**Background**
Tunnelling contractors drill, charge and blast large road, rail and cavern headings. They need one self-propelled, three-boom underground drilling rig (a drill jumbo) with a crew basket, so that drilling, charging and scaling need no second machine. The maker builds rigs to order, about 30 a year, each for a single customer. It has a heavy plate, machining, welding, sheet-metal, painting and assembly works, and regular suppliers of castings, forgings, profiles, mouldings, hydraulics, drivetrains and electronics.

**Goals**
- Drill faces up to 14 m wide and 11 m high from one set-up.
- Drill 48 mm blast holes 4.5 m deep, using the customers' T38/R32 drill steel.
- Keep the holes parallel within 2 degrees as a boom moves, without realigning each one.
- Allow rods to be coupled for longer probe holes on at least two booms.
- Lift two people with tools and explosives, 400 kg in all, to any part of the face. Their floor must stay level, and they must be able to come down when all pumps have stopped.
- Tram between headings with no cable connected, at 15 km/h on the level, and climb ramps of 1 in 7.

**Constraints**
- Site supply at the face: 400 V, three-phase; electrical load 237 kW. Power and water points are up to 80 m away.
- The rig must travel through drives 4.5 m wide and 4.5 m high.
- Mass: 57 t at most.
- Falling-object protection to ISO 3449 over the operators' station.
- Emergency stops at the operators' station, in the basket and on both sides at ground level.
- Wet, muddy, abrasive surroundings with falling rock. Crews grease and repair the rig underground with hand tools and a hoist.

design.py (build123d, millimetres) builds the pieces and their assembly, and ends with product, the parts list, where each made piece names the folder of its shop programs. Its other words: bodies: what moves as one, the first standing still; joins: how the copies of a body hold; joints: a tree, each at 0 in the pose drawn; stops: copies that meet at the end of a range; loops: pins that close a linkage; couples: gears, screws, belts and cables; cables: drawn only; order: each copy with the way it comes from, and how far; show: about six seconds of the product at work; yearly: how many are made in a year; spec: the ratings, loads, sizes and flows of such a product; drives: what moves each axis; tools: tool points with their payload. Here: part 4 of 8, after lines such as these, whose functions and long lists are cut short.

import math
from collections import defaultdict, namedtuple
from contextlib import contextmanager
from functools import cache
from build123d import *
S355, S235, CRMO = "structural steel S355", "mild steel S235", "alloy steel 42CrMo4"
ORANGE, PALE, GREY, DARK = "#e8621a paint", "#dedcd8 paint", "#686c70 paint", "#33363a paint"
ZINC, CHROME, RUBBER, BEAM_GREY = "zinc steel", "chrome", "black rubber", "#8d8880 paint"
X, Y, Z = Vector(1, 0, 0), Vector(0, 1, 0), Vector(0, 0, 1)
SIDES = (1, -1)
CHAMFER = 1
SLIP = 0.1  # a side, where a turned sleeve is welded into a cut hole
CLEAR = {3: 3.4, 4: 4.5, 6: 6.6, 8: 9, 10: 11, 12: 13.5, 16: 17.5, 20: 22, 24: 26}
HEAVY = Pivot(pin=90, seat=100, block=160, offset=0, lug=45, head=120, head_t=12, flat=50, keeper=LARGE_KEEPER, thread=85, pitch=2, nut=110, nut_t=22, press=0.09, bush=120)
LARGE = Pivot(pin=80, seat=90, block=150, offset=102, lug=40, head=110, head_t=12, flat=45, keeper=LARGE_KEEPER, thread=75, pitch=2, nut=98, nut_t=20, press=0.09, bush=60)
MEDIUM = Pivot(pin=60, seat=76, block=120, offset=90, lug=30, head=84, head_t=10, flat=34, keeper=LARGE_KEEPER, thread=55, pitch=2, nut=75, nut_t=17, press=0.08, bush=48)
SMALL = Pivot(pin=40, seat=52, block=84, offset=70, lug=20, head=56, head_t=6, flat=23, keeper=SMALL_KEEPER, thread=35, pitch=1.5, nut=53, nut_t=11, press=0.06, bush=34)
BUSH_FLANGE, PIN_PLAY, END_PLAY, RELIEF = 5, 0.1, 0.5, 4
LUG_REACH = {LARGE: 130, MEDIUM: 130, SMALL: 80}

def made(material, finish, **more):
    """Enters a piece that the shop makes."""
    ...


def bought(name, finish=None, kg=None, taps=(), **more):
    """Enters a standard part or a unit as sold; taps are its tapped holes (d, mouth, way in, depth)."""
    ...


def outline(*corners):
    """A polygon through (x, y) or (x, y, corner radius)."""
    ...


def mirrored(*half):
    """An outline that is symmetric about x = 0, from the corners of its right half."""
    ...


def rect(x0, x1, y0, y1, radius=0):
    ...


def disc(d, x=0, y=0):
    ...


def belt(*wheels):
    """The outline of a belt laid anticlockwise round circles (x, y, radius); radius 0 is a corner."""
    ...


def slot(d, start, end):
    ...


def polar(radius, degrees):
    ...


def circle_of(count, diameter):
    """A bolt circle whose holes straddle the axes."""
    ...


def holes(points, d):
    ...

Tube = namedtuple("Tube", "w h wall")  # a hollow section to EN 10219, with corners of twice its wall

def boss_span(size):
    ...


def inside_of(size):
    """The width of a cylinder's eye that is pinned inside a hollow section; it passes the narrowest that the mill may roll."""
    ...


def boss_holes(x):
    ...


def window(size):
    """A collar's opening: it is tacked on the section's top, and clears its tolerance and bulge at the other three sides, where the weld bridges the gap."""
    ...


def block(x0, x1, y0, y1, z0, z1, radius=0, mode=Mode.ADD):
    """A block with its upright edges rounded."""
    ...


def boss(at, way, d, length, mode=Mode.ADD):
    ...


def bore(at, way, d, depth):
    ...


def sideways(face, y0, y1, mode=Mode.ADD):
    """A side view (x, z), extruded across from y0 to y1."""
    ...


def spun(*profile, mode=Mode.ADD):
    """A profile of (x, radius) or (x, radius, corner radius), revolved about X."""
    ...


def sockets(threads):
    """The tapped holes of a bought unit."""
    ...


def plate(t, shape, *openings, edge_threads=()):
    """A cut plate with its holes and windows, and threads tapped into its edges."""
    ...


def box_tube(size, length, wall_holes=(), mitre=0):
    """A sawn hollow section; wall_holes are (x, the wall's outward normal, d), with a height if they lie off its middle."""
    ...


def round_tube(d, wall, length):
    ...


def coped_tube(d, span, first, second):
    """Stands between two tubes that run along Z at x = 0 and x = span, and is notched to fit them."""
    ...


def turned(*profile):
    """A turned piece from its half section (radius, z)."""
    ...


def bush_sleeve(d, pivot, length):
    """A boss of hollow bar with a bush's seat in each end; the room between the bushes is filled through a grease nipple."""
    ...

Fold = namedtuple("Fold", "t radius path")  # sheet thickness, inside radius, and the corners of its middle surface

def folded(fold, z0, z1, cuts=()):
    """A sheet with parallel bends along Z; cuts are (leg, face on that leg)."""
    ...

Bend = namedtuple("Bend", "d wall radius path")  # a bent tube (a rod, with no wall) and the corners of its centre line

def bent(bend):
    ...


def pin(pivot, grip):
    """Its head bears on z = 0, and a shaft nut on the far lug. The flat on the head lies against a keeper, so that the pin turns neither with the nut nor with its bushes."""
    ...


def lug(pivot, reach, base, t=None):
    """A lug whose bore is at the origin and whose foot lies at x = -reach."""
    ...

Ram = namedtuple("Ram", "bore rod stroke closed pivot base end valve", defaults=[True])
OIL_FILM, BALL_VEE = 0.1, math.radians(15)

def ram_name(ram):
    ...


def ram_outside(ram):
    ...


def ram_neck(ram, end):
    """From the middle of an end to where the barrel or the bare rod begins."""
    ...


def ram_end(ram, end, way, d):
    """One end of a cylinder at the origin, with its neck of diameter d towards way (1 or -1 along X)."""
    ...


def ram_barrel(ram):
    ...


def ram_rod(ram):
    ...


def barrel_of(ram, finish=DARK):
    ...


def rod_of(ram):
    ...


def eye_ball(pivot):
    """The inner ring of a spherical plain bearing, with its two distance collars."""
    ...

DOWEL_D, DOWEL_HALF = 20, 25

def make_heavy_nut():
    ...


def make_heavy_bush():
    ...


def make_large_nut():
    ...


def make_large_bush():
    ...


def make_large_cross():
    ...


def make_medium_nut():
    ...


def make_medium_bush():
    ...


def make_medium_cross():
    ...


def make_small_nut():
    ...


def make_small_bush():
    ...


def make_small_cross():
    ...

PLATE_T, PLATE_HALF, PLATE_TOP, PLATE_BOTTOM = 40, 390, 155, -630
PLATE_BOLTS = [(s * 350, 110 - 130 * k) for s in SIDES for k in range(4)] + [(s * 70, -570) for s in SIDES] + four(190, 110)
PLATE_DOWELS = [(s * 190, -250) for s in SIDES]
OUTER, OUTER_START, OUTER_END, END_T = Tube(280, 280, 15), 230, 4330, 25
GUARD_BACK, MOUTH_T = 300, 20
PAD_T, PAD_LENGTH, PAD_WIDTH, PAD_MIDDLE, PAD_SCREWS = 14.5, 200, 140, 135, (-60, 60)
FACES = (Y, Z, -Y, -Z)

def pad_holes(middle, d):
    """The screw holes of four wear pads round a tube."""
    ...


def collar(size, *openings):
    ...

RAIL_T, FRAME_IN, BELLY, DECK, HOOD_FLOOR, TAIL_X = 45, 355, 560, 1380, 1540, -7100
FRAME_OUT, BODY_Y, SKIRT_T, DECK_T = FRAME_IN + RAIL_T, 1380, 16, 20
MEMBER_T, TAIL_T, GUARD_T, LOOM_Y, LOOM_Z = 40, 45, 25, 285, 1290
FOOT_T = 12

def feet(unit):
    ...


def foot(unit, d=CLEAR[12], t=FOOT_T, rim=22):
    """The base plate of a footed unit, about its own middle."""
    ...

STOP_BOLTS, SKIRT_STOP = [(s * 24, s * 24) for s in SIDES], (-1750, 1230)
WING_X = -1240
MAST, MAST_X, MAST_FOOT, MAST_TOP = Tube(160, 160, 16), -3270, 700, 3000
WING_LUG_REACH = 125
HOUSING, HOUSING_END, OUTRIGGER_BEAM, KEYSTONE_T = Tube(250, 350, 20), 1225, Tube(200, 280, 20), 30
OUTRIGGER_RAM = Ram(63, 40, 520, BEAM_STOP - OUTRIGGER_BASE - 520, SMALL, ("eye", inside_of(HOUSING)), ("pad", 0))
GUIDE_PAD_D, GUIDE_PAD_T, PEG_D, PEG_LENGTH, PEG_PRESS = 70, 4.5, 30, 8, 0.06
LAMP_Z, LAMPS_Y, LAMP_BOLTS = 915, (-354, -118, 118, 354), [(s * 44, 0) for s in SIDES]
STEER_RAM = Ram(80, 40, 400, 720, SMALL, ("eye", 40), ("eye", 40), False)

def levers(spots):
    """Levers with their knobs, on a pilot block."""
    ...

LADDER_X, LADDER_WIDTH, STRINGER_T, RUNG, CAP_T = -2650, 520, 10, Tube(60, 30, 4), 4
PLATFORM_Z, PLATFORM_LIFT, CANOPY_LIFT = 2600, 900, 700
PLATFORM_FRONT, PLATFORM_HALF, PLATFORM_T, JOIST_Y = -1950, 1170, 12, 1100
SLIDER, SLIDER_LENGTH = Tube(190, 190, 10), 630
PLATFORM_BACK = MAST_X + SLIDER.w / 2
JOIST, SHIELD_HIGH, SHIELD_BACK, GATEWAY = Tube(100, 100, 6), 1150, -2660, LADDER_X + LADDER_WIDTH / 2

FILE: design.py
SHIELD = Fold(4, 40, [(SHIELD_BACK, -PLATFORM_HALF + 10), (PLATFORM_FRONT - 160, -PLATFORM_HALF + 10), (PLATFORM_FRONT - 10, -PLATFORM_HALF + 160), (PLATFORM_FRONT - 10, PLATFORM_HALF - 160), (PLATFORM_FRONT - 160, PLATFORM_HALF - 10), (GATEWAY, PLATFORM_HALF - 10)])
COLUMN, COLUMN_X, COLUMN_Y, COLUMN_HIGH = Tube(160, 160, 10), -3090, 580, 1220
STRUT, STRUT_LOW, ROOF_Z = Tube(130, 130, 10), 880, 2060
SLIDER_GUIDES, COLUMN_GUIDES = (50, SLIDER_LENGTH - 50), (STRUT_LOW + 40, COLUMN_HIGH - 45)
# Rails, a toe board and a gate close the platform's back and sides
RAILING, RAILING_HIGH, RAILING_Z, TOE_HIGH = Tube(50, 50, 5), SHIELD_HIGH, (550, 1075), 120
SHIELD_IN = PLATFORM_HALF - 10 - SHIELD.t / 2
RAILING_Y = SHIELD_IN - RAILING.w / 2
TOE_X = COLUMN_X - COLUMN.w / 2 - SHIELD.t / 2
TOE_BOARD = Fold(SHIELD.t, 8, [(SHIELD_BACK, 10 - PLATFORM_HALF), (TOE_X, 10 - PLATFORM_HALF), (TOE_X, SHIELD_IN)])
GATE_TUBE, GATE_LENGTH, GATE_Z, GATE_BOLTS_Z, GATE_OPENS = 34, 670, (540, 1085), (500, 1125), 86.8
GATE_HINGE = (COLUMN_X + 70, SHIELD_IN - GATE_TUBE / 2)
GRAB_RAIL = Bend(20, 0, 35, [(0, 0, 0), (0, 66, 0), (0, 66, 680), (0, 0, 680)])
CANOPY_BASE, CANOPY_EYE = 90, ROOF_Z - 80
CANOPY_RAM = Ram(63, 40, CANOPY_LIFT, CANOPY_EYE - CANOPY_BASE - CANOPY_LIFT, SMALL, ("eye", inside_of(COLUMN)), ("eye", inside_of(STRUT)), False)
YOKE_Z, BRIDGE_T = 1000, 20
PLATFORM_RAM_Z = DECK + BRIDGE_T
PLATFORM_RAM_X = COLUMN_X - JOIST.w / 2 - 130
PLATFORM_RAM = Ram(63, 40, PLATFORM_LIFT, PLATFORM_Z + YOKE_Z - PLATFORM_RAM_Z - PLATFORM_LIFT, SMALL, ("pad", 0), ("eye", 40))
CANOPY_FRONT, CANOPY_BACK, CANOPY_HALF, CANOPY_LOW, RAFTER = -1900, -3300, 1140, ROOF_Z - 140, Tube(140, 90, 6)
CANOPY = Fold(10, 25, [(CANOPY_BACK - 100, CANOPY_LOW), (CANOPY_BACK, ROOF_Z + RAFTER.h + 5), (CANOPY_FRONT - 60, ROOF_Z + RAFTER.h + 5), (CANOPY_FRONT, ROOF_Z - 110)])
CANOPY_LAMPS_Y, CANOPY_LAMP_DOWN = (-1000, -480, 480, 1000), 125
# The desk is open towards the seat
DESK_X, DESK_Z, DESK_HALF, DESK_Y, DESK_T = -2270, 740, 150, (-1087, 787), 6
DESK = Fold(DESK_T, 8, [(DESK_Y[0], 0), *((y, DESK_Z - DESK_T / 2) for y in DESK_Y), (DESK_Y[1], 0)])
LEVERS, DESK_STOP, SEAT = [(DESK_X, y, 90, 170) for y in (-590, -200, 200, 590)], (DESK_X - 50, -1040), (-2870, 0, 130, 130)
START_PANEL, STEERING_UNIT, PEDALS, WHEEL_Z = (DESK_X, -890, 90, 70), (-2490, 0, 45, 65), (-2270, -230, 90, 100), 850
FLOOR_HOLE_X, DESK_PORT_Y, CANOPY_PORT = DESK_X + DESK_HALF + 75, -960, (COLUMN_X + 53, COLUMN_Y)


@made(S355, DARK)
def make_platform_mast():
    return box_tube(MAST, MAST_TOP - MAST_FOOT)


@made(S355, GREY)
def make_ram_bridge():
    return plate(BRIDGE_T, rect(-90, 90, -FRAME_OUT + 20, FRAME_OUT - 20), disc(CLEAR[20]))


@made(S355, PALE)
def make_platform_slider():
    return box_tube(SLIDER, SLIDER_LENGTH, [(x, out, PEG_D) for x in SLIDER_GUIDES for out in FACES])


@made(S235, DARK)
def make_platform_floor():
    return plate(PLATFORM_T, rect(PLATFORM_BACK, PLATFORM_FRONT, -PLATFORM_HALF, PLATFORM_HALF, 20), *holes([p for unit in (SEAT, STEERING_UNIT, PEDALS) for p in feet(unit)], 12),
                 slot(120, (FLOOR_HOLE_X, -150), (FLOOR_HOLE_X, 150)), *holes([STEERING_UNIT[:2], PEDALS[:2]], 60), *holes([(CANOPY_PORT[0], s * CANOPY_PORT[1]) for s in SIDES], 38))


@made(S355, DARK)
def make_platform_joist():
    return box_tube(JOIST, PLATFORM_FRONT - PLATFORM_BACK - 30)


@made(S235, PALE)
def make_platform_shield():
    return folded(SHIELD, 0, SHIELD_HIGH)


@made(S235, ORANGE)
def make_grab_rail():
    return bent(GRAB_RAIL)


@made(S235, ORANGE)
def make_tube_disc():
    """The foot of the grab rail, and the cap of a roof bow."""
    return plate(CAP_T, disc(70))


@made(S235, PALE)
def make_railing_post():
    return box_tube(RAILING, RAILING_HIGH, [(z, -Z, 8) for z in GATE_BOLTS_Z])


@made(S235, PALE)
def make_railing_bar():
    return box_tube(RAILING, RAILING_Y - RAILING.w / 2 - COLUMN_Y - COLUMN.w / 2)


@made(S235, PALE)
def make_back_bar():
    return box_tube(RAILING, 2 * COLUMN_Y - COLUMN.w)


@made(S235, PALE)
def make_toe_board():
    return folded(TOE_BOARD, 0, TOE_HIGH)


GATE_UNIT = f"self-closing safety gate {GATE_LENGTH} wide, with spring hinge"


@bought(GATE_UNIT, PALE, 3, material="steel")
def make_gate_hinge():
    """From its pin; the pin goes up through the gate's stile."""
    post, middle, (low, high) = COLUMN_X + RAILING.w / 2 - GATE_HINGE[0], RAILING_Y - GATE_HINGE[1], GATE_Z
    with BuildPart() as piece:
        block(post, post + 8, middle - 24, middle + 24, GATE_BOLTS_Z[0] - 18, GATE_BOLTS_Z[1] + 18)
        for z in (low - 12, high + END_PLAY):
            block(post, 16, -16, 16, z, z + 12 - END_PLAY, 4)
        boss((0, 0, low - 12), Z, 16, high - low + 24)
        for z in GATE_BOLTS_Z:
            bore((post, middle, z), X, CLEAR[8], 8)
    return piece.part


@bought(GATE_UNIT, PALE, 7, material="steel")
def make_gate():
    (low, high), half = GATE_Z, GATE_TUBE / 2
    with BuildPart() as piece:
        boss((0, 0, low), Z, GATE_TUBE, high - low)
        sideways(outline((0, low), (GATE_LENGTH, low, 70), (GATE_LENGTH, high, 70), (0, high), (0, high - GATE_TUBE), (GATE_LENGTH - GATE_TUBE, high - GATE_TUBE, 36),
                         (GATE_LENGTH - GATE_TUBE, low + GATE_TUBE, 36), (0, low + GATE_TUBE)), -half, half)
        bore((0, 0, low), Z, 16.2, high - low)
    return piece.part


@made(S355, PALE)
def make_canopy_column():
    return box_tube(COLUMN, COLUMN_HIGH, boss_holes(CANOPY_BASE) + [(x, out, PEG_D) for x in COLUMN_GUIDES for out in FACES])


@made(S355, PALE)
def make_platform_yoke():
    return box_tube(JOIST, 2 * COLUMN_Y - COLUMN.w)


@made(S355, PALE)
def make_yoke_lug():
    return lug(SMALL, 130, 76)


@made(S355, PALE)
def make_canopy_strut():
    return box_tube(STRUT, ROOF_Z - STRUT_LOW, boss_holes(CANOPY_EYE - STRUT_LOW))


@made(S355, GREY)
def make_canopy_rafter():
    return box_tube(RAFTER, CANOPY_FRONT - CANOPY_BACK - 160)


@made(S355, DARK)
def make_canopy_roof():
    cuts = [(2, disc(d, CANOPY_LAMP_DOWN, y + dy)) for y in CANOPY_LAMPS_Y for dy, d in ((-44, 6), (0, 18), (44, 6))]
    return folded(CANOPY, -CANOPY_HALF, CANOPY_HALF, cuts)


CANOPY_CHEEK_T = 8


@made(S355, DARK)
def make_canopy_cheek():
    """Closes an end of the roof, and deepens it towards the columns."""
    (back, low), (heel, top), (brow, _), (front, lip) = CANOPY.path
    return plate(CANOPY_CHEEK_T, outline((back - 6, low), (COLUMN_X + 250, low, 200), (front + 2, lip + 30, 10), (brow + 4, top + 5, 35), (heel - 4, top + 5, 35)))


@made(S235, DARK)
def make_control_desk():
    """Its top and both ends"""
    tapped_holes = [(x, y, 6) for unit in (*LEVERS, START_PANEL) for x, y in feet(unit)] + [(DESK_STOP[0] + x, DESK_STOP[1] + y, 6) for x, y in STOP_BOLTS]
    return folded(DESK, DESK_X - DESK_HALF, DESK_X + DESK_HALF, [(1, disc(d, y - DESK_Y[0], x)) for x, y, d in [*tapped_holes, (*DESK_STOP, 18)]])


@made(S235, DARK)
def make_desk_front():
    """Carries the top's far edge; the cables leave through its opening"""
    right, left, top, snipe = DESK_Y[0] + DESK_T / 2, DESK_Y[1] - DESK_T / 2, DESK_Z - DESK_T, 10
    return plate(DESK_T, outline((right, 0), (left, 0), (left, top - snipe), (left - snipe, top), (right + snipe, top), (right, top - snipe)), rect(DESK_PORT_Y - 50, DESK_PORT_Y + 50, 30, 200, 25))


@bought("operator's panel, 24 V: engine key, start and stop buttons for three pumps, safety reset, lamp switch and oil lamp", "light grey plastic", 2, material="PC")
def make_start_panel():
    with BuildPart() as piece:
        foot(START_PANEL, CLEAR[6])
        block(-75, 75, -85, 85, FOOT_T, 80, 8)
        for x in (-45, 0, 45):
            for y in (-60, -20, 20, 60):
                boss((x, y, 80), Z, 28, 10)
    return piece.part


STEERING = "hydrostatic steering unit 250 cm3 with column, 360 mm wheel and gear selector lever"


@bought(STEERING, DARK, 13, material="steel")
def make_steering_column():
    with BuildPart() as piece:
        foot(STEERING_UNIT)
        block(-45, 45, -45, 45, FOOT_T, 170, 8)
        boss((0, 0, 170), Z, 60, WHEEL_Z - 210)
        boss((0, 0, WHEEL_Z - 90), Y, 16, 190)
        bore((0, 0, WHEEL_Z - 160), Z, 22.1, 160)
        bore((0, 0, WHEEL_Z - 160.2), Z, 34, 20.4)
    return piece.part


@bought(STEERING, "black plastic", 2, material="steel")
def make_steering_wheel():
    with BuildPart() as piece:
        add(turned((152, -8), (158, -14), (174, -14), (180, -8), (180, 8), (174, 14), (158, 14), (152, 8)))
        boss((0, 0, -35), Z, 80, 45)
        extrude(Plane.XY.offset(-3) * mirrored((12, -158), (12, -14), (158, -14), (158, 14)), 6, dir=Z)
        boss((0, 0, -160), Z, 22, 130)
        boss((0, 0, -160), Z, 32, 20)
    return piece.part


@bought("pedal set: dual-circuit brake valve and accelerator", DARK, 9, material="cast iron")
def make_pedals():
    with BuildPart() as piece:
        foot(PEDALS)
        block(0, 70, -85, 85, FOOT_T, 70, 6)
        for y in (-80, 15):
            sideways(outline((-80, FOOT_T), (-55, FOOT_T), (110, 170, 5), (98, 183, 5)), y, y + 65)
            block(30, 60, y + 18, y + 47, 70, 130)
    return piece.part


@bought("hydraulic pilot valve block with six two-axis levers", "black plastic", 16, material="cast iron")
def make_lever_valve():
    with BuildPart() as piece:
        foot(LEVERS[0], CLEAR[6])
        block(-65, 65, -165, 165, FOOT_T, 70, 8)
        levers([(0, -135 + 54 * k) for k in range(6)])
    return piece.part

@bought("operator's suspension seat with belt", "black plastic", 38, material="steel")
def make_seat():
    with BuildPart() as piece:
        foot(SEAT)
        block(-100, 100, -100, 100, FOOT_T, 400, 20)
        sideways(outline((-90, 400, 30), (300, 400, 30), (300, 500, 45), (-10, 490, 40), (-40, 900, 30), (-120, 900, 30)), -240, 240)
    return piece.part


# ---------------------------------------------------------------- console and wings
CONSOLE_FRONT, CONSOLE_T, CONSOLE_TOP, CONSOLE_WAIST, CONSOLE_BACK = -500, 50, 3145, 2350, -1800
CENTRE_ROOT_Z, BASKET_ROOT_Z, CONSOLE_STEP, CONSOLE_SADDLE = 2180, 2985, 250, 2150
CONSOLE_LEDGE = CENTRE_ROOT_Z + PLATE_TOP + 5
# A wing lies in a plane across the rig: x outwards, z up
# It works from 0 to 65 degrees, and sinks to -60 for travel, within the width of 2,930
WING_PIVOT, WING_LENGTH, LINK_OFFSET, WING = (400, 2620), 1670, (-20, 440), (-60, 65)
ARM_HALF, ARM_T, SKIN_T, ARM_R, LINK_R, LINK_WAIST, WING_BOSS_D = 195, 35, 16, 100, 95, 62, 150
WING_GAP = ARM_HALF + 10 + BUSH_FLANGE + END_PLAY
CHEEK_T = 45
BELLY_START, BELLY_SLOPE, BELLY_LENGTH = Vector(150, -105), -8.5, 1525  # the middle surface of the arm's belly
ARM_LUG_AT, ARM_LUG_REACH, ARM_LUG_BASE = 705, 78, 160
# The boom twists the arm, so the belly turns up to close its box at the root, and a rib hangs under its back at the tip
ARM_TIP_RIB_X, ARM_RIB_HIGH = 1515, 200


def on_belly(along, inwards=0):
    return tuple(BELLY_START + Vector(polar(along, BELLY_SLOPE)) + Vector(polar(inwards, BELLY_SLOPE + 90)))[:2]


WING_EYE = on_belly(ARM_LUG_AT, -SKIN_T / 2 - ARM_LUG_REACH)
# The cylinder hangs barrel up and gives 298 kN. The wing's weight asks for 80 bar at most in the working range, and for 180 in the travel position, where the lever is only 190
WING_RAM, WING_LEVER = Ram(190, 90, 1555, 1112, MEDIUM, ("eye", 60), ("eye", 60), False), 480  # the least lever of the working range
WING_BARREL_D, WING_SLEEVE_D, WING_SLEEVE_BORE, WING_STAGE, WING_PISTON = 210, 160, 102.5, WING_RAM.stroke / 2, 60
RISER_ROOT = (-240, 1645)
RISER_TOP, RISER_WEB_X, RISER_GUSSET_Z, RISER_BRACE_Z, STALK_X, STALK_HIGH = 1850, -70, 1700, 840, -520, 270
ARM_SKIN = Fold(SKIN_T, 60, [(BELLY_START.X, ARM_R - SKIN_T), on_belly(0), on_belly(BELLY_LENGTH), (1750, -100)])
RISER_SKIN = Fold(SKIN_T, 200, [(150, 200), (215, 520), (215, 1500), (190, RISER_TOP - 50)])


@made(S355, DARK)
def make_console_front():
    return plate(CONSOLE_T, rect(-FRAME_OUT, FRAME_OUT, DECK, CONSOLE_LEDGE), *holes([(y, CENTRE_ROOT_Z + z) for y, z in PLATE_BOLTS], 24), *holes([(y, CENTRE_ROOT_Z + z) for y, z in PLATE_DOWELS], DOWEL_D))


@made(S355, DARK)
def make_console_upper_front():
    return plate(CONSOLE_T, rect(-FRAME_OUT, FRAME_OUT, CONSOLE_LEDGE + 3, CONSOLE_TOP), *holes([(y, BASKET_ROOT_Z + z) for y, z in PLATE_BOLTS], 24), *holes([(y, BASKET_ROOT_Z + z) for y, z in PLATE_DOWELS], DOWEL_D))


@made(S355, DARK)
def make_console_side():
    """The lowered arm lies in the saddle between the cheeks."""
    front, ahead, behind = CONSOLE_FRONT - CONSOLE_T, WING_X + WING_GAP, WING_X - WING_GAP
    step = ahead + CHEEK_T
    return plate(RAIL_T, outline((CONSOLE_BACK, DECK), (front, DECK), (front, CONSOLE_LEDGE), (front - CONSOLE_STEP, CONSOLE_LEDGE), (front - CONSOLE_STEP, CONSOLE_TOP), (front - CONSOLE_STEP - 60, CONSOLE_TOP), (step, 2800), (step, 2700), (step + 70, 2700, 30), (step + 70, 2540, 30), (step, 2540), (step, CONSOLE_WAIST),
                                 (ahead, CONSOLE_WAIST), (ahead, CONSOLE_SADDLE, 40), (behind, CONSOLE_SADDLE, 40), (behind, CONSOLE_WAIST), (WING_X - 350, CONSOLE_WAIST), (CONSOLE_BACK, 1800)), rect(-900, -680, 1650, 2150, 100))


@made(S355, DARK)
def make_console_cheek():
    (x, z), (dx, dz) = WING_PIVOT, LINK_OFFSET
    shape = mirrored((FRAME_IN, DECK), (FRAME_IN, CONSOLE_WAIST + 10), (x + 120, z - 110, 60), (x + 120, z + 60, 100), (x + dx + 115, z + dz + 110, 110))
    return plate(CHEEK_T, shape, rect(-195, 195, 1600, 2200, 120), *holes([(s * x, z) for s in SIDES] + [(s * (x + dx), z + dz) for s in SIDES], HEAVY.pin))


@made(S355, PALE)
def make_arm_side():
    shape = belt((0, 0, ARM_R), (1660, -315, 35), (WING_LENGTH + 30, 0, ARM_R))
    return plate(ARM_T, shape, *holes([(0, 0), (WING_LENGTH, 0)], WING_BOSS_D + 2 * SLIP))


@made(S355, PALE)
def make_arm_belly():
    return folded(ARM_SKIN, ARM_T - ARM_HALF, ARM_HALF - ARM_T)


@made(S355, PALE)
def make_arm_back():
    return plate(SKIN_T, rect(130, WING_LENGTH - 130, ARM_T - ARM_HALF, ARM_HALF - ARM_T))


@made(S355, PALE)
def make_arm_lug():
    return lug(MEDIUM, ARM_LUG_REACH, ARM_LUG_BASE)


@made(S355, PALE)
def make_arm_rib():
    """Stands inside the belly at each end of the cylinder's lugs, and leads their load to the sides"""
    return plate(SKIN_T, rect(ARM_T - ARM_HALF, ARM_HALF - ARM_T, 0, ARM_RIB_HIGH))


@made(S355, PALE)
def make_arm_boss():
    return bush_sleeve(WING_BOSS_D, HEAVY, 2 * ARM_HALF + 20)


@made(S355, PALE)
def make_link_side():
    end, r, waist = WING_LENGTH, LINK_R, LINK_WAIST
    shape = outline((-r, -r, r), (60, -r, 80), (230, -waist, 200), (end - 230, -waist, 200), (end - 60, -r, 80), (end + r, -r, r), (end + r, r, r), (end - 60, r, 80), (end - 230, waist, 200), (230, waist, 200), (60, r, 80), (-r, r, r))
    return plate(ARM_T, shape, *holes([(0, 0), (end, 0)], WING_BOSS_D + 2 * SLIP))


def riser_side(inner_edge, *openings):
    shape = outline((-100, -120, 100), (110, -120, 100), (230, 500, 300), (230, 1500, 300), (200, RISER_TOP, 60), *inner_edge, (-215, 330, 150))
    return plate(CHEEK_T, shape, *holes([(0, 0), LINK_OFFSET], HEAVY.pin), *openings)


@made(S355, ORANGE)
def make_riser_front():
    x, z = RISER_ROOT
    return riser_side([(x - PLATE_HALF, RISER_TOP, 40), (x - PLATE_HALF, z + PLATE_BOTTOM - 10, 60), (-215, 830, 150)], *holes([(x + dy, z + dz) for dy, dz in PLATE_BOLTS], 24), *holes([(x + dy, z + dz) for dy, dz in PLATE_DOWELS], DOWEL_D))


@made(S355, ORANGE)
def make_riser_back():
    return riser_side([(RISER_WEB_X - 30, RISER_TOP, 40), (RISER_WEB_X - 30, 760, 150), (-215, 560, 100)])


@made(S355, ORANGE)
def make_riser_skin():
    return folded(RISER_SKIN, -WING_GAP, WING_GAP)


RISER_WEB = Fold(SKIN_T, 50, [(RISER_WEB_X, 790), (RISER_WEB_X, RISER_TOP - 30), (170, RISER_TOP - 30)])


@made(S355, ORANGE)
def make_riser_web():
    return folded(RISER_WEB, -WING_GAP, WING_GAP)


@made(S355, ORANGE)
def make_riser_gusset():
    """Backs the boom plate's seat"""
    return plate(SKIN_T, outline((0, 0), (480, 0), (480, 25), (25, 330), (0, 330)))


@made(S355, ORANGE)
def make_riser_brace():
    """Backs the lift cylinders' feet; it slants, so that the link passes under it when the wing is down"""
    return plate(SKIN_T, outline((0, 0), (920, 0), (920, 60), (120, 330), (0, 330)))


@made(S355, PALE)
def make_wing_lug():
    return lug(MEDIUM, WING_LUG_REACH, 150)


@made(S355, GREY)
def make_rail_rib():
    """Stiffens the rail behind the foot of a wing's cylinder"""
    return plate(MEMBER_T, outline((FRAME_IN, BELLY), (FRAME_IN, 1200), (FRAME_IN - 25, 1200), (FRAME_IN - 135, 740, 100), (FRAME_IN - 135, BELLY, 20)))


@made(S235, PALE)
def make_lamp_stalk():
    return plate(SKIN_T, mirrored((20, 0), (20, STALK_HIGH, 20), (125, STALK_HIGH, 40), (125, STALK_HIGH + 120, 40)), *holes([(y, STALK_HIGH + 60 + z) for y in (-60, 60) for z, _ in LAMP_BOLTS], 6), *holes([(y, STALK_HIGH + 60) for y in (-60, 60)], 18))


@made(CRMO, ZINC)
def make_wing_pin():
    return pin(HEAVY, 2 * (WING_GAP + CHEEK_T))


# ---------------------------------------------------------------- basket boom
FIRST, SECOND, THIRD = Tube(280, 280, 12.5), Tube(225, 225, 10), Tube(175, 175, 8)
FIRST_END, SECOND_LENGTH, THIRD_LENGTH = 3300, 4150, 4410
SECOND_CLOSED, THIRD_CLOSED = 4400, 850  # the second's mouth from the lift pin; the level pin from that mouth
BASKET_EYE_X, BASKET_LIFT, SLEW = 1250, (-25, 65), (-45, 45)
BASKET_RAM = Ram(125, 70, 660, 1055, MEDIUM, ("fork", 0), ("ball", 44))  # its stroke ends before those of the master and the level cylinder
STAGE_BASE, STAGE_Z, STAGE_EYE = 1080, -FIRST.h / 2 - LUG_REACH[SMALL], -MOUTH_T
STAGE_RAM = Ram(100, 70, 1750, SECOND_CLOSED + STAGE_EYE - STAGE_BASE, SMALL, ("eye", 40), ("pad", 0), False)
SLEEVE, SLEEVE_LENGTH, SLEEVE_HOLE = Tube(245, 245, 8), 230, 25
# The second stage's barrel travels with the third section, so that its hoses come from the loop outside
REACH_BASE, REACH_EYE, TIP = PAD_MIDDLE - SECOND_LENGTH, -800, -240
REACH_RAM = Ram(80, 63, 2600, THIRD_CLOSED + REACH_EYE - REACH_BASE, SMALL, ("eye", inside_of(THIRD)), ("eye", inside_of(SECOND)), False)
LEVEL_BASE, LEVEL_EYE, LEVEL_BOSS_D = (-700, -THIRD.h / 2 - LUG_REACH[SMALL]), (68, -188), 110
LEVEL_RAM = Ram(80, 40, 320, 545, SMALL, ("eye", 40), ("eye", 40), -1)
# Levelling: the boom's lift works a master cylinder, whose two ends are piped to those of the level cylinder. Its lever is
# 1.6 times as long and its areas 1.6 times as small, which keeps the floor within half a degree. A section of the basket's bank
# trims the loop through two pilot-operated check valves in the master's base, and so makes up for oil that seeps away
MASTER_BASE, MASTER_EYE = (130, -295), (900, STAGE_Z)  # from the lift pin: on the root cross, and on the first section
MASTER_RAM = Ram(63, 32, 475, 650, SMALL, ("eye", 40), ("eye", 40), False)
SLEW_X, SHELF_Z, SHELF_T, SLEW_HIGH = 430, -35, 35, 240  # the basket's back slews over the boom's tip, even at the lowest lift
SLEW_BOLTS, SLEW_TOP_BOLTS = circle_of(8, 230), circle_of(6, 120)
# The basket, from the top of the slew actuator
BASKET_BACK, BASKET_FRONT, BACK_HALF, FRONT_HALF, SILL_Y = -380, 1420, 720, 610, 360
SLEW_PLATE_T, SILL, GRATING_T = 25, Tube(90, 90, 5), 8
GRATING_Z = SLEW_PLATE_T + SILL.h
BASKET_FLOOR = GRATING_Z + GRATING_T
RAIL_HIGH, KNEE_HIGH, KERB_D, HAND_D, POST_D = 1100, 600, 60, 42, 33.7
TIES_X, RAIL_INSET, RAIL_BEND, DESK_BACK = (500, 1020), 32, 130, -170
BASKET_VALVE, BASKET_STOP, TILT_SWITCH = (DESK_BACK, 0, 90, 170), (DESK_BACK, 250), (DESK_BACK, -250)
BASKET_RISER = (BASKET_BACK + 130, -200)  # where the pilot lines and cables come up through the floor
# The way in is a gate in the left side. It opens inwards, and its two spring hinges shut it against the front post
GATE_POSTS_X, GATE_POST_D, SIDE_GATE_D, SIDE_GATE_OPENS = (-200, 650), 48.3, 33.7, 65
SIDE_SLANT = math.degrees(math.atan2(FRONT_HALF - BACK_HALF, BASKET_FRONT - BASKET_BACK))
GATE_SPAN = (GATE_POSTS_X[1] - GATE_POSTS_X[0]) / math.cos(math.radians(SIDE_SLANT))
HINGE_OUT, HINGE_HIGH, HINGES_Z, HINGE_PIN, KNUCKLE_D, STILE_OUT = 60, 90, (KNEE_HIGH + 50, RAIL_HIGH - 140), 16, 40, 62
SIDE_GATE_END, STRIKER_T, STRIKER_Z = GATE_SPAN - HINGE_OUT - 65, 8, (KNEE_HIGH + RAIL_HIGH) / 2
SIDE_GATE = Bend(SIDE_GATE_D, 2.6, 85, [(STILE_OUT + 0.42 * HAND_D, 0, RAIL_HIGH), (SIDE_GATE_END, 0, RAIL_HIGH), (SIDE_GATE_END, 0, KNEE_HIGH), (STILE_OUT + 0.42 * HAND_D, 0, KNEE_HIGH)])
# The roof's two posts slide in sleeves, both of drawn precision tube. A cylinder in each post raises the roof, and lowers it for travel
ROOF_POST_X, ROOF_POST_Y, ROOF_KNEE, ROOF_SLOPE, ROOF_REACH, ROOF_TIE_AT = -470, SILL_Y, 2250, 20, 860, 420
SOCKET_D, SOCKET_WALL, SOCKET_LOW, SOCKET_TOP, SOCKET_PORTS_Z, SOCKET_PORT = 85, 7, SLEW_PLATE_T - BASKET_FLOOR, 1100, (-78, -55), 18
ROOF_STROKE, ROOF_POST_LOW, ROOF_BAR = 730, 700, 30  # the roof's own relief opens at 30 bar
ROOF_PIN_Z, ROOF_PIN_LENGTH = SOCKET_TOP + ROOF_STROKE + 35, 80
ROOF_PIVOT = SMALL._replace(pin=12, block=28)
ROOF_RAM = Ram(32, 20, ROOF_STROKE, ROOF_PIN_Z - ROOF_STROKE - SOCKET_LOW, ROOF_PIVOT, ("pad", 0), ("eye", 50), False)


def on_side(x, s=1):
    """The middle of the kerb and of the rails, at x in the basket's left or right side."""
    return Vector(x, s * (BACK_HALF - RAIL_INSET + (x - BASKET_BACK) * math.tan(math.radians(SIDE_SLANT))))


def on_roof(along, out=0):
    """A point along the bows' sloping part, from their knee."""
    return Vector(0, 0, ROOF_KNEE) + Vector(along, 0, out).rotate(Axis.Y, -ROOF_SLOPE)


BASKET_CORNERS = [on_side(x, s) for x, s in ((BASKET_BACK + RAIL_INSET, 1), (BASKET_BACK + RAIL_INSET, -1), (BASKET_FRONT - RAIL_INSET, -1), (BASKET_FRONT - RAIL_INSET, 1))]
# The kerb is butt-welded in the middle of the back; the rails run from one gate post round to the other
KERB = Bend(KERB_D, 3.2, RAIL_BEND, [tuple(p) for p in (Vector(BASKET_BACK + RAIL_INSET, -0.5), *BASKET_CORNERS[1:], BASKET_CORNERS[0], Vector(BASKET_BACK + RAIL_INSET, 0.5))])
HAND_RAIL = Bend(HAND_D, 2.6, RAIL_BEND - 20, [tuple(p) for p in (on_side(GATE_POSTS_X[0] - 0.42 * GATE_POST_D), *BASKET_CORNERS, on_side(GATE_POSTS_X[1] + 0.42 * GATE_POST_D))])
ROOF_BOW = Bend(70, 5, 500, [(0, 0, ROOF_POST_LOW), (0, 0, ROOF_KNEE), tuple(on_roof(ROOF_REACH))])
# The roof sheet is rolled round the bows, and leaves them at a tangent at the back
ROOF_T, ROOF_BACK_SLOPE, ROOF_FLAP, BASKET_ROOF_HALF, ROOF_NARROWS, ROOF_CORNER = 4, 65, 250, 790, 70, 170
ROOF_R, ROOF_TURN = ROOF_BOW.radius + (ROOF_BOW.d + ROOF_T) / 2, ROOF_BACK_SLOPE - ROOF_SLOPE
ROOF_SETBACK = ROOF_R * math.tan(math.radians(ROOF_TURN / 2))
ROOF_CREST = on_roof(ROOF_BOW.radius * math.tan(math.radians(45 - ROOF_SLOPE / 2)) - ROOF_SETBACK, (ROOF_BOW.d + ROOF_T) / 2)
ROOF_CORNERS = (ROOF_CREST - X.rotate(Axis.Y, -ROOF_BACK_SLOPE) * (ROOF_SETBACK + ROOF_FLAP), ROOF_CREST, on_roof(ROOF_REACH + 90, (ROOF_BOW.d + ROOF_T) / 2))
BASKET_ROOF = Fold(ROOF_T, ROOF_R - ROOF_T / 2, [(p.X, p.Z) for p in ROOF_CORNERS])


@made(S355, ORANGE)
def make_first_section():
    length = FIRST_END - OUTER_START
    return box_tube(FIRST, length, pad_holes(length - PAD_MIDDLE, CLEAR[8]))


@made(S355, ORANGE)
def make_basket_collar():
    return collar(FIRST, slot(ram_outside(STAGE_RAM) + 4, (0, STAGE_Z), (0, -500)))


@made(S355, ORANGE)
def make_first_mouth():
    """It also guards the nose of the first stage's cylinder."""
    return plate(MOUTH_T, mirrored((90, STAGE_Z - 55, 20), (175, -170, 30), (175, 175, 40)), window(FIRST), slot(ram_outside(STAGE_RAM) + 4, (0, STAGE_Z), (0, -500)))


@made(S355, GREY)
def make_second_section():
    tail, mouth = pad_holes(PAD_MIDDLE, 8), pad_holes(SECOND_LENGTH - PAD_MIDDLE, CLEAR[8])
    return box_tube(SECOND, SECOND_LENGTH, tail + mouth + [(SECOND_LENGTH + REACH_BASE, Y * s, SMALL.pin) for s in SIDES])


@made(S355, ORANGE)
def make_second_mouth():
    return plate(MOUTH_T, mirrored((80, STAGE_Z - 70, 30), (150, -140, 30), (150, 150, 40)), window(SECOND), disc(CLEAR[20], 0, STAGE_Z))


@made(S355, ORANGE)
def make_mouth_sleeve():
    """Stiffens the second section round its pads, whose bolts are reached through the holes."""
    return box_tube(SLEEVE, SLEEVE_LENGTH, pad_holes(SLEEVE_LENGTH + MOUTH_T - PAD_MIDDLE, SLEEVE_HOLE))


@made(S355, ORANGE)
def make_master_lever():
    """Hangs under the root cross's round nose; its origin is the lift pin"""
    under, (x, z), r = -LARGE.block / 2, MASTER_BASE, SMALL.block / 2
    shape = outline((-15, 0), (-15, under), (20, z - r, 60), (x + r, z - r, r), (x + r, z + r, r), (70, z + r, 30), (70, under), (40, -40))
    return plate(SMALL.lug, shape, slot(LARGE.block, (0, 0), (-LARGE.offset, 0)), disc(SMALL.pin, x, z))


@made(S355, GREY)
def make_third_section():
    return box_tube(THIRD, THIRD_LENGTH, pad_holes(PAD_MIDDLE, 8) + boss_holes(THIRD_LENGTH - TIP + REACH_EYE))


@made(S355, ORANGE)
def make_tip_cheek():
    return plate(20, belt((-560, -60, 12), (-200, -120, 40), (0, 0, 100), (-330, 85, 30), (-560, 60, 12)), disc(MEDIUM.pin))


@made(S355, ORANGE)
def make_level_side():
    shape = outline((-115, 75, 70), (10, -250, 50), (200, -270, 100), (SLEW_X + 140, SHELF_Z - 50, 20), (SLEW_X + 140, SHELF_Z), (160, SHELF_Z), (95, 75, 70))
    return plate(SMALL.lug, shape, disc(LEVEL_BOSS_D + 2 * SLIP), disc(SMALL.pin, *LEVEL_EYE))


LEVEL_BOSS = THIRD.w - 2 * (BUSH_FLANGE + END_PLAY)


@made(S355, ORANGE)
def make_level_boss():
    return bush_sleeve(LEVEL_BOSS_D, MEDIUM, LEVEL_BOSS)


@made(S355, ORANGE)
def make_slew_shelf():
    return plate(SHELF_T, rect(-160, 160, -160, 160, 60), *holes(SLEW_BOLTS, 16))


SHELF_APRON = Fold(10, 80, [(SLEW_X - 150, -150), (SLEW_X + 155, -150), (SLEW_X + 155, 150), (SLEW_X - 150, 150)])


@made(S355, ORANGE)
def make_shelf_apron():
    """Boxes the bracket in under the slew actuator's shelf."""
    low, length = SHELF_Z - 170, SHELF_APRON.path[1][0] - SHELF_APRON.path[0][0]
    return folded(SHELF_APRON, low, SHELF_Z, [(leg, outline((x - way * 5, low - 5), (x + way * 150, low - 5), (x - way * 5, low + 80))) for leg, x, way in ((0, 0, 1), (2, length, -1))])


SLEW_UNIT = "helical rotary actuator for work platforms, 90 deg, 3 kNm at 210 bar, with bearings and counterbalance valve"
SLEW_THREADS = [(16, (x, y, SLEW_HIGH), -Z, 38) for x, y in SLEW_TOP_BOLTS]


@bought(SLEW_UNIT, ORANGE, 28, material="steel")
def make_slew_housing():
    with BuildPart() as piece:
        boss((0, 0, 0), Z, 270, 30)
        boss((0, 0, 0), Z, 180, SLEW_HIGH - 42)
        bore((0, 0, 20), Z, 100.1, SLEW_HIGH)
        bore((0, 0, 59.8), Z, 140.1, 80.4)
        for x, y in SLEW_BOLTS:
            bore((x, y, 0), Z, CLEAR[16], 30)
    return piece.part


@bought(SLEW_UNIT, DARK, 22, SLEW_THREADS, material="steel")
def make_slew_shaft():
    with BuildPart() as piece:
        boss((0, 0, 21), Z, 100, SLEW_HIGH - 21)
        boss((0, 0, 60), Z, 140, 80)
        boss((0, 0, SLEW_HIGH - 41), Z, 180, 41)
        sockets(SLEW_THREADS)
    return piece.part


@made(S355, ORANGE)
def make_slew_plate():
    """Its two ears carry the roof's sleeves, and let the boom's tip pass between them."""
    outer, inner, back = SILL_Y + 60, SILL_Y - 60, ROOF_POST_X - 60
    shape = outline((220, -outer, 30), (220, outer, 30), (back, outer, 55), (back, inner, 55), (-160, inner, 40), (-160, -inner, 40), (back, -inner, 55), (back, -outer, 55))
    return plate(SLEW_PLATE_T, shape, *holes(SLEW_TOP_BOLTS, CLEAR[16]), *holes([(ROOF_POST_X, s * ROOF_POST_Y) for s in SIDES], CLEAR[20]))


@made(S355, ORANGE)
def make_basket_sill():
    return box_tube(SILL, BASKET_FRONT - BASKET_BACK - 60)


@made(S355, ORANGE)
def make_basket_tie():
    return box_tube(Tube(50, 50, 4), 2 * SILL_Y - SILL.w)


def basket_half(x):
    """Half the basket's width at x."""
    return BACK_HALF + (FRONT_HALF - BACK_HALF) * (x - BASKET_BACK) / (BASKET_FRONT - BASKET_BACK)


@made(S355, ORANGE)
def make_basket_grating():
    """The mesh is cut as square holes"""
    cell, web = 70, 10
    r = RAIL_BEND + RAIL_INSET
    shape = outline((BASKET_BACK, -BACK_HALF, r), (BASKET_FRONT, -FRONT_HALF, r), (BASKET_FRONT, FRONT_HALF, r), (BASKET_BACK, BACK_HALF, r))
    mesh = [(x, y) for x in range(TIES_X[1] + 45, BASKET_FRONT - 130, cell) for y in range(-240, 210, cell)]
    wings = [(x, y) for x in range(BASKET_BACK + 180, BASKET_FRONT - 300, cell) for y in range(SILL_Y + 60, BACK_HALF, cell) if y + cell < basket_half(x + cell) - 60]
    mesh += wings + [(x, web - cell - y) for x, y in wings]
    return plate(GRATING_T, shape, *[rect(x, x + cell - web, y, y + cell - web) for x, y in mesh], disc(170), disc(110, *BASKET_RISER))


@made(S235, ORANGE)
def make_basket_kerb():
    return bent(KERB)


@made(S235, ORANGE)
def make_basket_rail():
    """Its ends are notched to fit the gate posts."""
    with BuildPart() as piece:
        add(bent(HAND_RAIL))
        for x in GATE_POSTS_X:
            bore(on_side(x) - Z * HAND_D, Z, GATE_POST_D, 2 * HAND_D)
    return piece.part


GATE_POST_LENGTH, STILE_OVER = RAIL_HIGH + 35 - KERB_D / 2, 30


@made(S235, ORANGE)
def make_gate_post():
    """From the kerb's middle, on which its foot is notched."""
    with BuildPart() as piece:
        add(Pos(0.42 * KERB_D, 0, 0) * round_tube(GATE_POST_D, 3.2, GATE_POST_LENGTH - 0.42 * KERB_D))
        bore((0, 0, -KERB_D), Z, KERB_D, 2 * KERB_D)
    return piece.part


@made(S235, ORANGE)
def make_post_cap():
    return plate(CAP_T, disc(GATE_POST_D - 1))


@made(S235, ORANGE)
def make_side_gate():
    """From the hinges' axis; its ends are notched to fit the stile."""
    with BuildPart() as piece:
        add(bent(SIDE_GATE))
        bore((STILE_OUT, 0, 0), Z, HAND_D, 2 * RAIL_HIGH)
    return piece.part


@made(S235, ORANGE)
def make_gate_stile():
    return round_tube(HAND_D, 2.6, RAIL_HIGH - KNEE_HIGH + 2 * STILE_OVER)


@made(S235, ORANGE)
def make_gate_striker():
    """Reaches from the gate's end round the inside of the front post, so that the gate cannot open outwards."""
    r, post, inside = SIDE_GATE_D / 2, GATE_SPAN - HINGE_OUT - SIDE_GATE_END, -GATE_POST_D / 2
    return plate(STRIKER_T, outline((-r, -6), (r - 4, -6), (r + 12, inside, 6), (post + 20, inside, 4), (post + 20, inside - 25, 10), (-r, inside - 25, 20)) - disc(SIDE_GATE_D))


HINGE_UNIT = "weld-on self-closing spring hinge for safety gates, 90 mm, with opening stop"


@bought(HINGE_UNIT, ORANGE, 0.6, material="steel")
def make_hinge_bracket():
    """From its pin; its back is hollowed to fit the post."""
    r, cheek = KNUCKLE_D / 2, 10
    with BuildPart() as piece:
        for z in (0, HINGE_HIGH - cheek):
            extrude(Plane.XY.offset(z) * belt((20 - HINGE_OUT, -14, 0), (*polar(r + 10, -SIDE_GATE_OPENS - 25), 12), (0, 0, r), (20 - HINGE_OUT, 14, 0)), cheek, dir=Z)
        block(20 - HINGE_OUT, -r - 4, -14, 14, 0, HINGE_HIGH)
        boss((0, 0, 0), Z, HINGE_PIN, HINGE_HIGH)
        extrude(Rot(0, 0, -SIDE_GATE_OPENS) * rect(r + 2, r + 12, -16, -6), HINGE_HIGH, dir=Z)
        bore((-HINGE_OUT, 0, 0), Z, GATE_POST_D, HINGE_HIGH)
    return piece.part


@bought(HINGE_UNIT, ORANGE, 0.6, material="steel")
def make_hinge_leaf():
    """The closing spring lies in its knuckle"""
    low, high = 10 + END_PLAY, HINGE_HIGH - 10 - END_PLAY
    with BuildPart() as piece:
        boss((0, 0, low), Z, KNUCKLE_D, high - low)
        block(0, STILE_OUT - 15, -6, 6, low, high)
        bore((0, 0, low), Z, HINGE_PIN + 2 * SLIP, high)
        bore((STILE_OUT, 0, low), Z, HAND_D, high)
    return piece.part


@made(S235, ORANGE)
def make_lower_baluster():
    return coped_tube(POST_D, KNEE_HIGH - KERB_D / 2, KERB_D, HAND_D)


@made(S235, ORANGE)
def make_upper_baluster():
    return coped_tube(POST_D, RAIL_HIGH - KNEE_HIGH, HAND_D, HAND_D)


@made(S355, ORANGE)
def make_roof_bow():
    with BuildPart() as piece:
        add(bent(ROOF_BOW))
        bore((0, -ROOF_BOW.d, ROOF_PIN_Z), Y, ROOF_PIVOT.pin, 2 * ROOF_BOW.d)
    return piece.part


@bought(f"slotted spring pin ISO 8752 {ROOF_PIVOT.pin}x{ROOF_PIN_LENGTH}", "blackened steel", 0.05, material="steel")
def make_roof_pin():
    r, half, c = ROOF_PIVOT.pin / 2, ROOF_PIN_LENGTH / 2, CHAMFER
    return turned((0, -half), (r - c, -half), (r, c - half), (r, half - c), (r - c, half), (0, half))


@barrel_of(ROOF_RAM)
def make_roof_barrel():
    return ram_barrel(ROOF_RAM)


@rod_of(ROOF_RAM)
def make_roof_rod():
    return ram_rod(ROOF_RAM)


@made(S355, ORANGE)
def make_bow_socket():
    """The cylinder's two hoses pass the holes in its foot, under the lowered post."""
    with BuildPart() as piece:
        add(round_tube(SOCKET_D, SOCKET_WALL, SOCKET_TOP - SOCKET_LOW))
        for z in SOCKET_PORTS_Z:
            bore((z - SOCKET_LOW, 0, 0), Z, SOCKET_PORT, SOCKET_D)
    return piece.part


@made(S235, ORANGE)
def make_socket_stay():
    """Ties a sleeve to the knee rail."""
    reach = BASKET_BACK + RAIL_INSET + 12 - ROOF_POST_X
    return plate(10, belt((0, 0, 60), (reach - 10, -70, 10), (reach - 10, 70, 10)), disc(SOCKET_D + 2 * SLIP))


@made(S235, ORANGE)
def make_roof_tie():
    return coped_tube(HAND_D, 2 * ROOF_POST_Y, ROOF_BOW.d, ROOF_BOW.d)


@made(S235, ORANGE)
def make_basket_roof():
    """It narrows towards the front."""
    half, r, length, cuts = BASKET_ROOF_HALF, ROOF_CORNER, (ROOF_CORNERS[2] - ROOF_CORNERS[1]).length, []
    for s in SIDES:
        cuts.append((0, outline((-20, s * (half - r - 20)), (0, s * (half - r - 20)), (0, s * half, r), (r + 20, s * half), (r + 20, s * (half + 20)), (-20, s * (half + 20)))))
        cuts.append((1, outline((ROOF_SETBACK + 20, s * half), (length, s * (half - ROOF_NARROWS), r), (length, s * half / 2), (length + 20, s * half / 2), (length + 20, s * (half + 20)), (ROOF_SETBACK + 20, s * (half + 20)))))
    return folded(BASKET_ROOF, -half, half, cuts)


STAND_HIGH = 760
STAND_HALF = 350
STAND = Fold(6, 50, [(-STAND_HALF, 0), (-STAND_HALF, STAND_HIGH - 3), (STAND_HALF, STAND_HIGH - 3), (STAND_HALF, 0)])


@made(S235, DARK)
def make_basket_desk():
    drilled = [(x, y, 6) for x, y in feet(BASKET_VALVE)]
    for x, y in (BASKET_STOP, TILT_SWITCH):
        drilled += [(x, y, 18), *[(x + dx, y + dy, 6) for dx, dy in STOP_BOLTS]]
    return folded(STAND, BASKET_VALVE[0] - 130, BASKET_VALVE[0] + 130, [(1, disc(d, STAND_HALF + y, x)) for x, y, d in drilled])


@bought("tilt switch for work platforms, opens at 5 deg, two channels, 24 V 2 A, IP67", "black plastic", 0.3, material="PA6-GF30")
def make_tilt_switch():
    """When the floor leans by 5 degrees it locks the basket's boom, and leaves only the trim and the emergency lowering"""
    with BuildPart() as piece:
        block(-34, 34, -34, 34, 0, 8, 6)
        boss((0, 0, 8), Z, 46, 32)
        for x, y in STOP_BOLTS:
            bore((x, y, 0), Z, CLEAR[6], 8)
    return piece.part


@barrel_of(OUTRIGGER_RAM)
def make_outrigger_barrel():
    return ram_barrel(OUTRIGGER_RAM)


@rod_of(OUTRIGGER_RAM)
def make_outrigger_rod():
    return ram_rod(OUTRIGGER_RAM)


@barrel_of(STEER_RAM)
def make_steering_barrel():
    return ram_barrel(STEER_RAM)


@rod_of(STEER_RAM)
def make_steering_rod():
    return ram_rod(STEER_RAM)


@barrel_of(PLATFORM_RAM)
def make_platform_barrel():
    return ram_barrel(PLATFORM_RAM)


@rod_of(PLATFORM_RAM)
def make_platform_rod():
    return ram_rod(PLATFORM_RAM)


@barrel_of(CANOPY_RAM)
def make_canopy_barrel():
    return ram_barrel(CANOPY_RAM)


@rod_of(CANOPY_RAM)
def make_canopy_rod():
    return ram_rod(CANOPY_RAM)


WING_UNIT = f"double-acting synchronous telescopic cylinder, stages {WING_RAM.bore}/{WING_SLEEVE_D} and {WING_SLEEVE_BORE}/{WING_RAM.rod} x {WING_RAM.stroke}, {WING_RAM.closed} closed, eye ends, fed through the rod, 250 bar"
WING_FLOOR = ram_neck(WING_RAM, WING_RAM.base) + 15  # where the sleeve rests in the closed barrel


@bought(WING_UNIT, "#8f8d88 paint", 68, material="steel")
def make_wing_barrel():
    start, d = ram_neck(WING_RAM, WING_RAM.base), WING_BARREL_D
    with BuildPart() as piece:
        ram_end(WING_RAM, WING_RAM.base, 1, d)
        boss((start, 0, 0), X, d, WING_STAGE + 150)
        bore((WING_FLOOR, 0, 0), X, WING_RAM.bore, WING_STAGE + WING_PISTON)
        bore((WING_FLOOR, 0, 0), X, WING_SLEEVE_D + OIL_FILM, WING_RAM.closed)
    return piece.part


@bought(WING_UNIT, "steel", 92, material="steel")
def make_wing_sleeve():
    """The first stage. The oil from its ring side passes inside it to the second piston, of the same area, so that both stages move alike."""
    r, bore_r, gland, end = WING_SLEEVE_D / 2, WING_SLEEVE_BORE / 2, 10 + WING_STAGE + WING_PISTON, WING_STAGE + 150
    piston, rod = (WING_RAM.bore - OIL_FILM) / 2, (WING_RAM.rod + OIL_FILM) / 2
    with BuildPart() as piece:
        spun((0, 30), (0, piston), (WING_PISTON, piston), (WING_PISTON, r), (end, r), (end, rod), (gland, rod), (gland, bore_r), (10, bore_r), (10, 30))
    return piece.part


@bought(WING_UNIT, CHROME, 52, material="steel")
def make_wing_rod():
    neck, piston = ram_neck(WING_RAM, WING_RAM.end), WING_FLOOR + 10 - WING_RAM.closed
    with BuildPart() as piece:
        ram_end(WING_RAM, WING_RAM.end, -1, WING_RAM.rod)
        boss((piston, 0, 0), X, WING_RAM.rod, -piston - neck)
        block(-neck - 6, 14 - neck, -70, 70, -30, 30, 4)
        boss((piston, 0, 0), X, WING_SLEEVE_BORE - OIL_FILM, WING_PISTON)
    return piece.part


@barrel_of(BASKET_RAM)
def make_basket_lift_barrel():
    return ram_barrel(BASKET_RAM)


@rod_of(BASKET_RAM)
def make_basket_lift_rod():
    return ram_rod(BASKET_RAM)


@bought(ram_name(BASKET_RAM), CHROME, 1.3, material="steel")
def make_basket_lift_ball():
    return eye_ball(BASKET_RAM.pivot)


@barrel_of(STAGE_RAM)
def make_stage_barrel():
    return ram_barrel(STAGE_RAM)


@rod_of(STAGE_RAM)
def make_stage_rod():
    return ram_rod(STAGE_RAM)


@barrel_of(REACH_RAM)
def make_reach_barrel():
    return ram_barrel(REACH_RAM)


@rod_of(REACH_RAM)
def make_reach_rod():
    return ram_rod(REACH_RAM)


@barrel_of(LEVEL_RAM)
def make_level_barrel():
    return ram_barrel(LEVEL_RAM)


@rod_of(LEVEL_RAM)
def make_level_rod():
    return ram_rod(LEVEL_RAM)


@barrel_of(MASTER_RAM)
def make_master_barrel():
    return ram_barrel(MASTER_RAM)

@rod_of(MASTER_RAM)
def make_master_rod():
    return ram_rod(MASTER_RAM)


@made(CRMO, ZINC)
def make_outrigger_pin():
    return pin(SMALL, boss_span(HOUSING))


@made(CRMO, ZINC)
def make_strut_pin():
    return pin(SMALL, boss_span(STRUT))


@made(CRMO, ZINC)
def make_second_section_pin():
    """Lies flush in the section's walls, shut in by the two side pads"""
    r, half, c = (SMALL.pin - PIN_PLAY) / 2, SECOND.w / 2 - END_PLAY, CHAMFER
    return turned((0, -half), (r - c, -half), (r, c - half), (r, half - c), (r - c, half), (0, half))


@made(CRMO, ZINC)
def make_third_section_pin():
    return pin(SMALL, boss_span(THIRD))


@made(CRMO, ZINC)
def make_level_pin():
    return pin(MEDIUM, THIRD.w + 40)


# ================================================================ how the pieces go together
PLACES, BODIES, LINKS = defaultdict(list), {}, {}
JOINS, JOINTS, LOOPS, COUPLES, STOPS, DRIVES, TOOLS, CABLES, ORDER = ([] for _ in range(9))
FRAME_SEATS = {}  # the frame's lugs and bosses on which a pin's head bears
BENCHES, BENCH_OF = [ORDER], {}
NUTS = {HEAVY: make_heavy_nut, LARGE: make_large_nut, MEDIUM: make_medium_nut, SMALL: make_small_nut}
BUSHES = {HEAVY: make_heavy_bush, LARGE: make_large_bush, MEDIUM: make_medium_bush, SMALL: make_small_bush}
CROSSES = {LARGE: make_large_cross, MEDIUM: make_medium_cross, SMALL: make_small_cross}
HERE, TRAVEL = Location(), 40


def aimed(at, way):
    """A round piece with its Z along way."""
    return Location(Plane(at, z_dir=way))


def laid(at, along, up):
    return Location(Plane(at, x_dir=along, z_dir=up))


def side(y, x=0, z=0, turn=0):
    """A plate drawn in side view, with its left face at y."""
    return Pos(x, y, z) * Rot(90, 0, 0) * Rot(0, 0, turn)


def both(half_gap, t, x=0, z=0, turn=0, y=0):
    """Two side plates with a gap between them."""
    return [side(y + half_gap + t, x, z, turn), side(y - half_gap, x, z, turn)]


def across(x, y=0, z=0, turn=0):
    """A plate drawn in end view, with its rear face at x."""
    return laid((x, y, z), Y, X) * Rot(0, 0, turn)
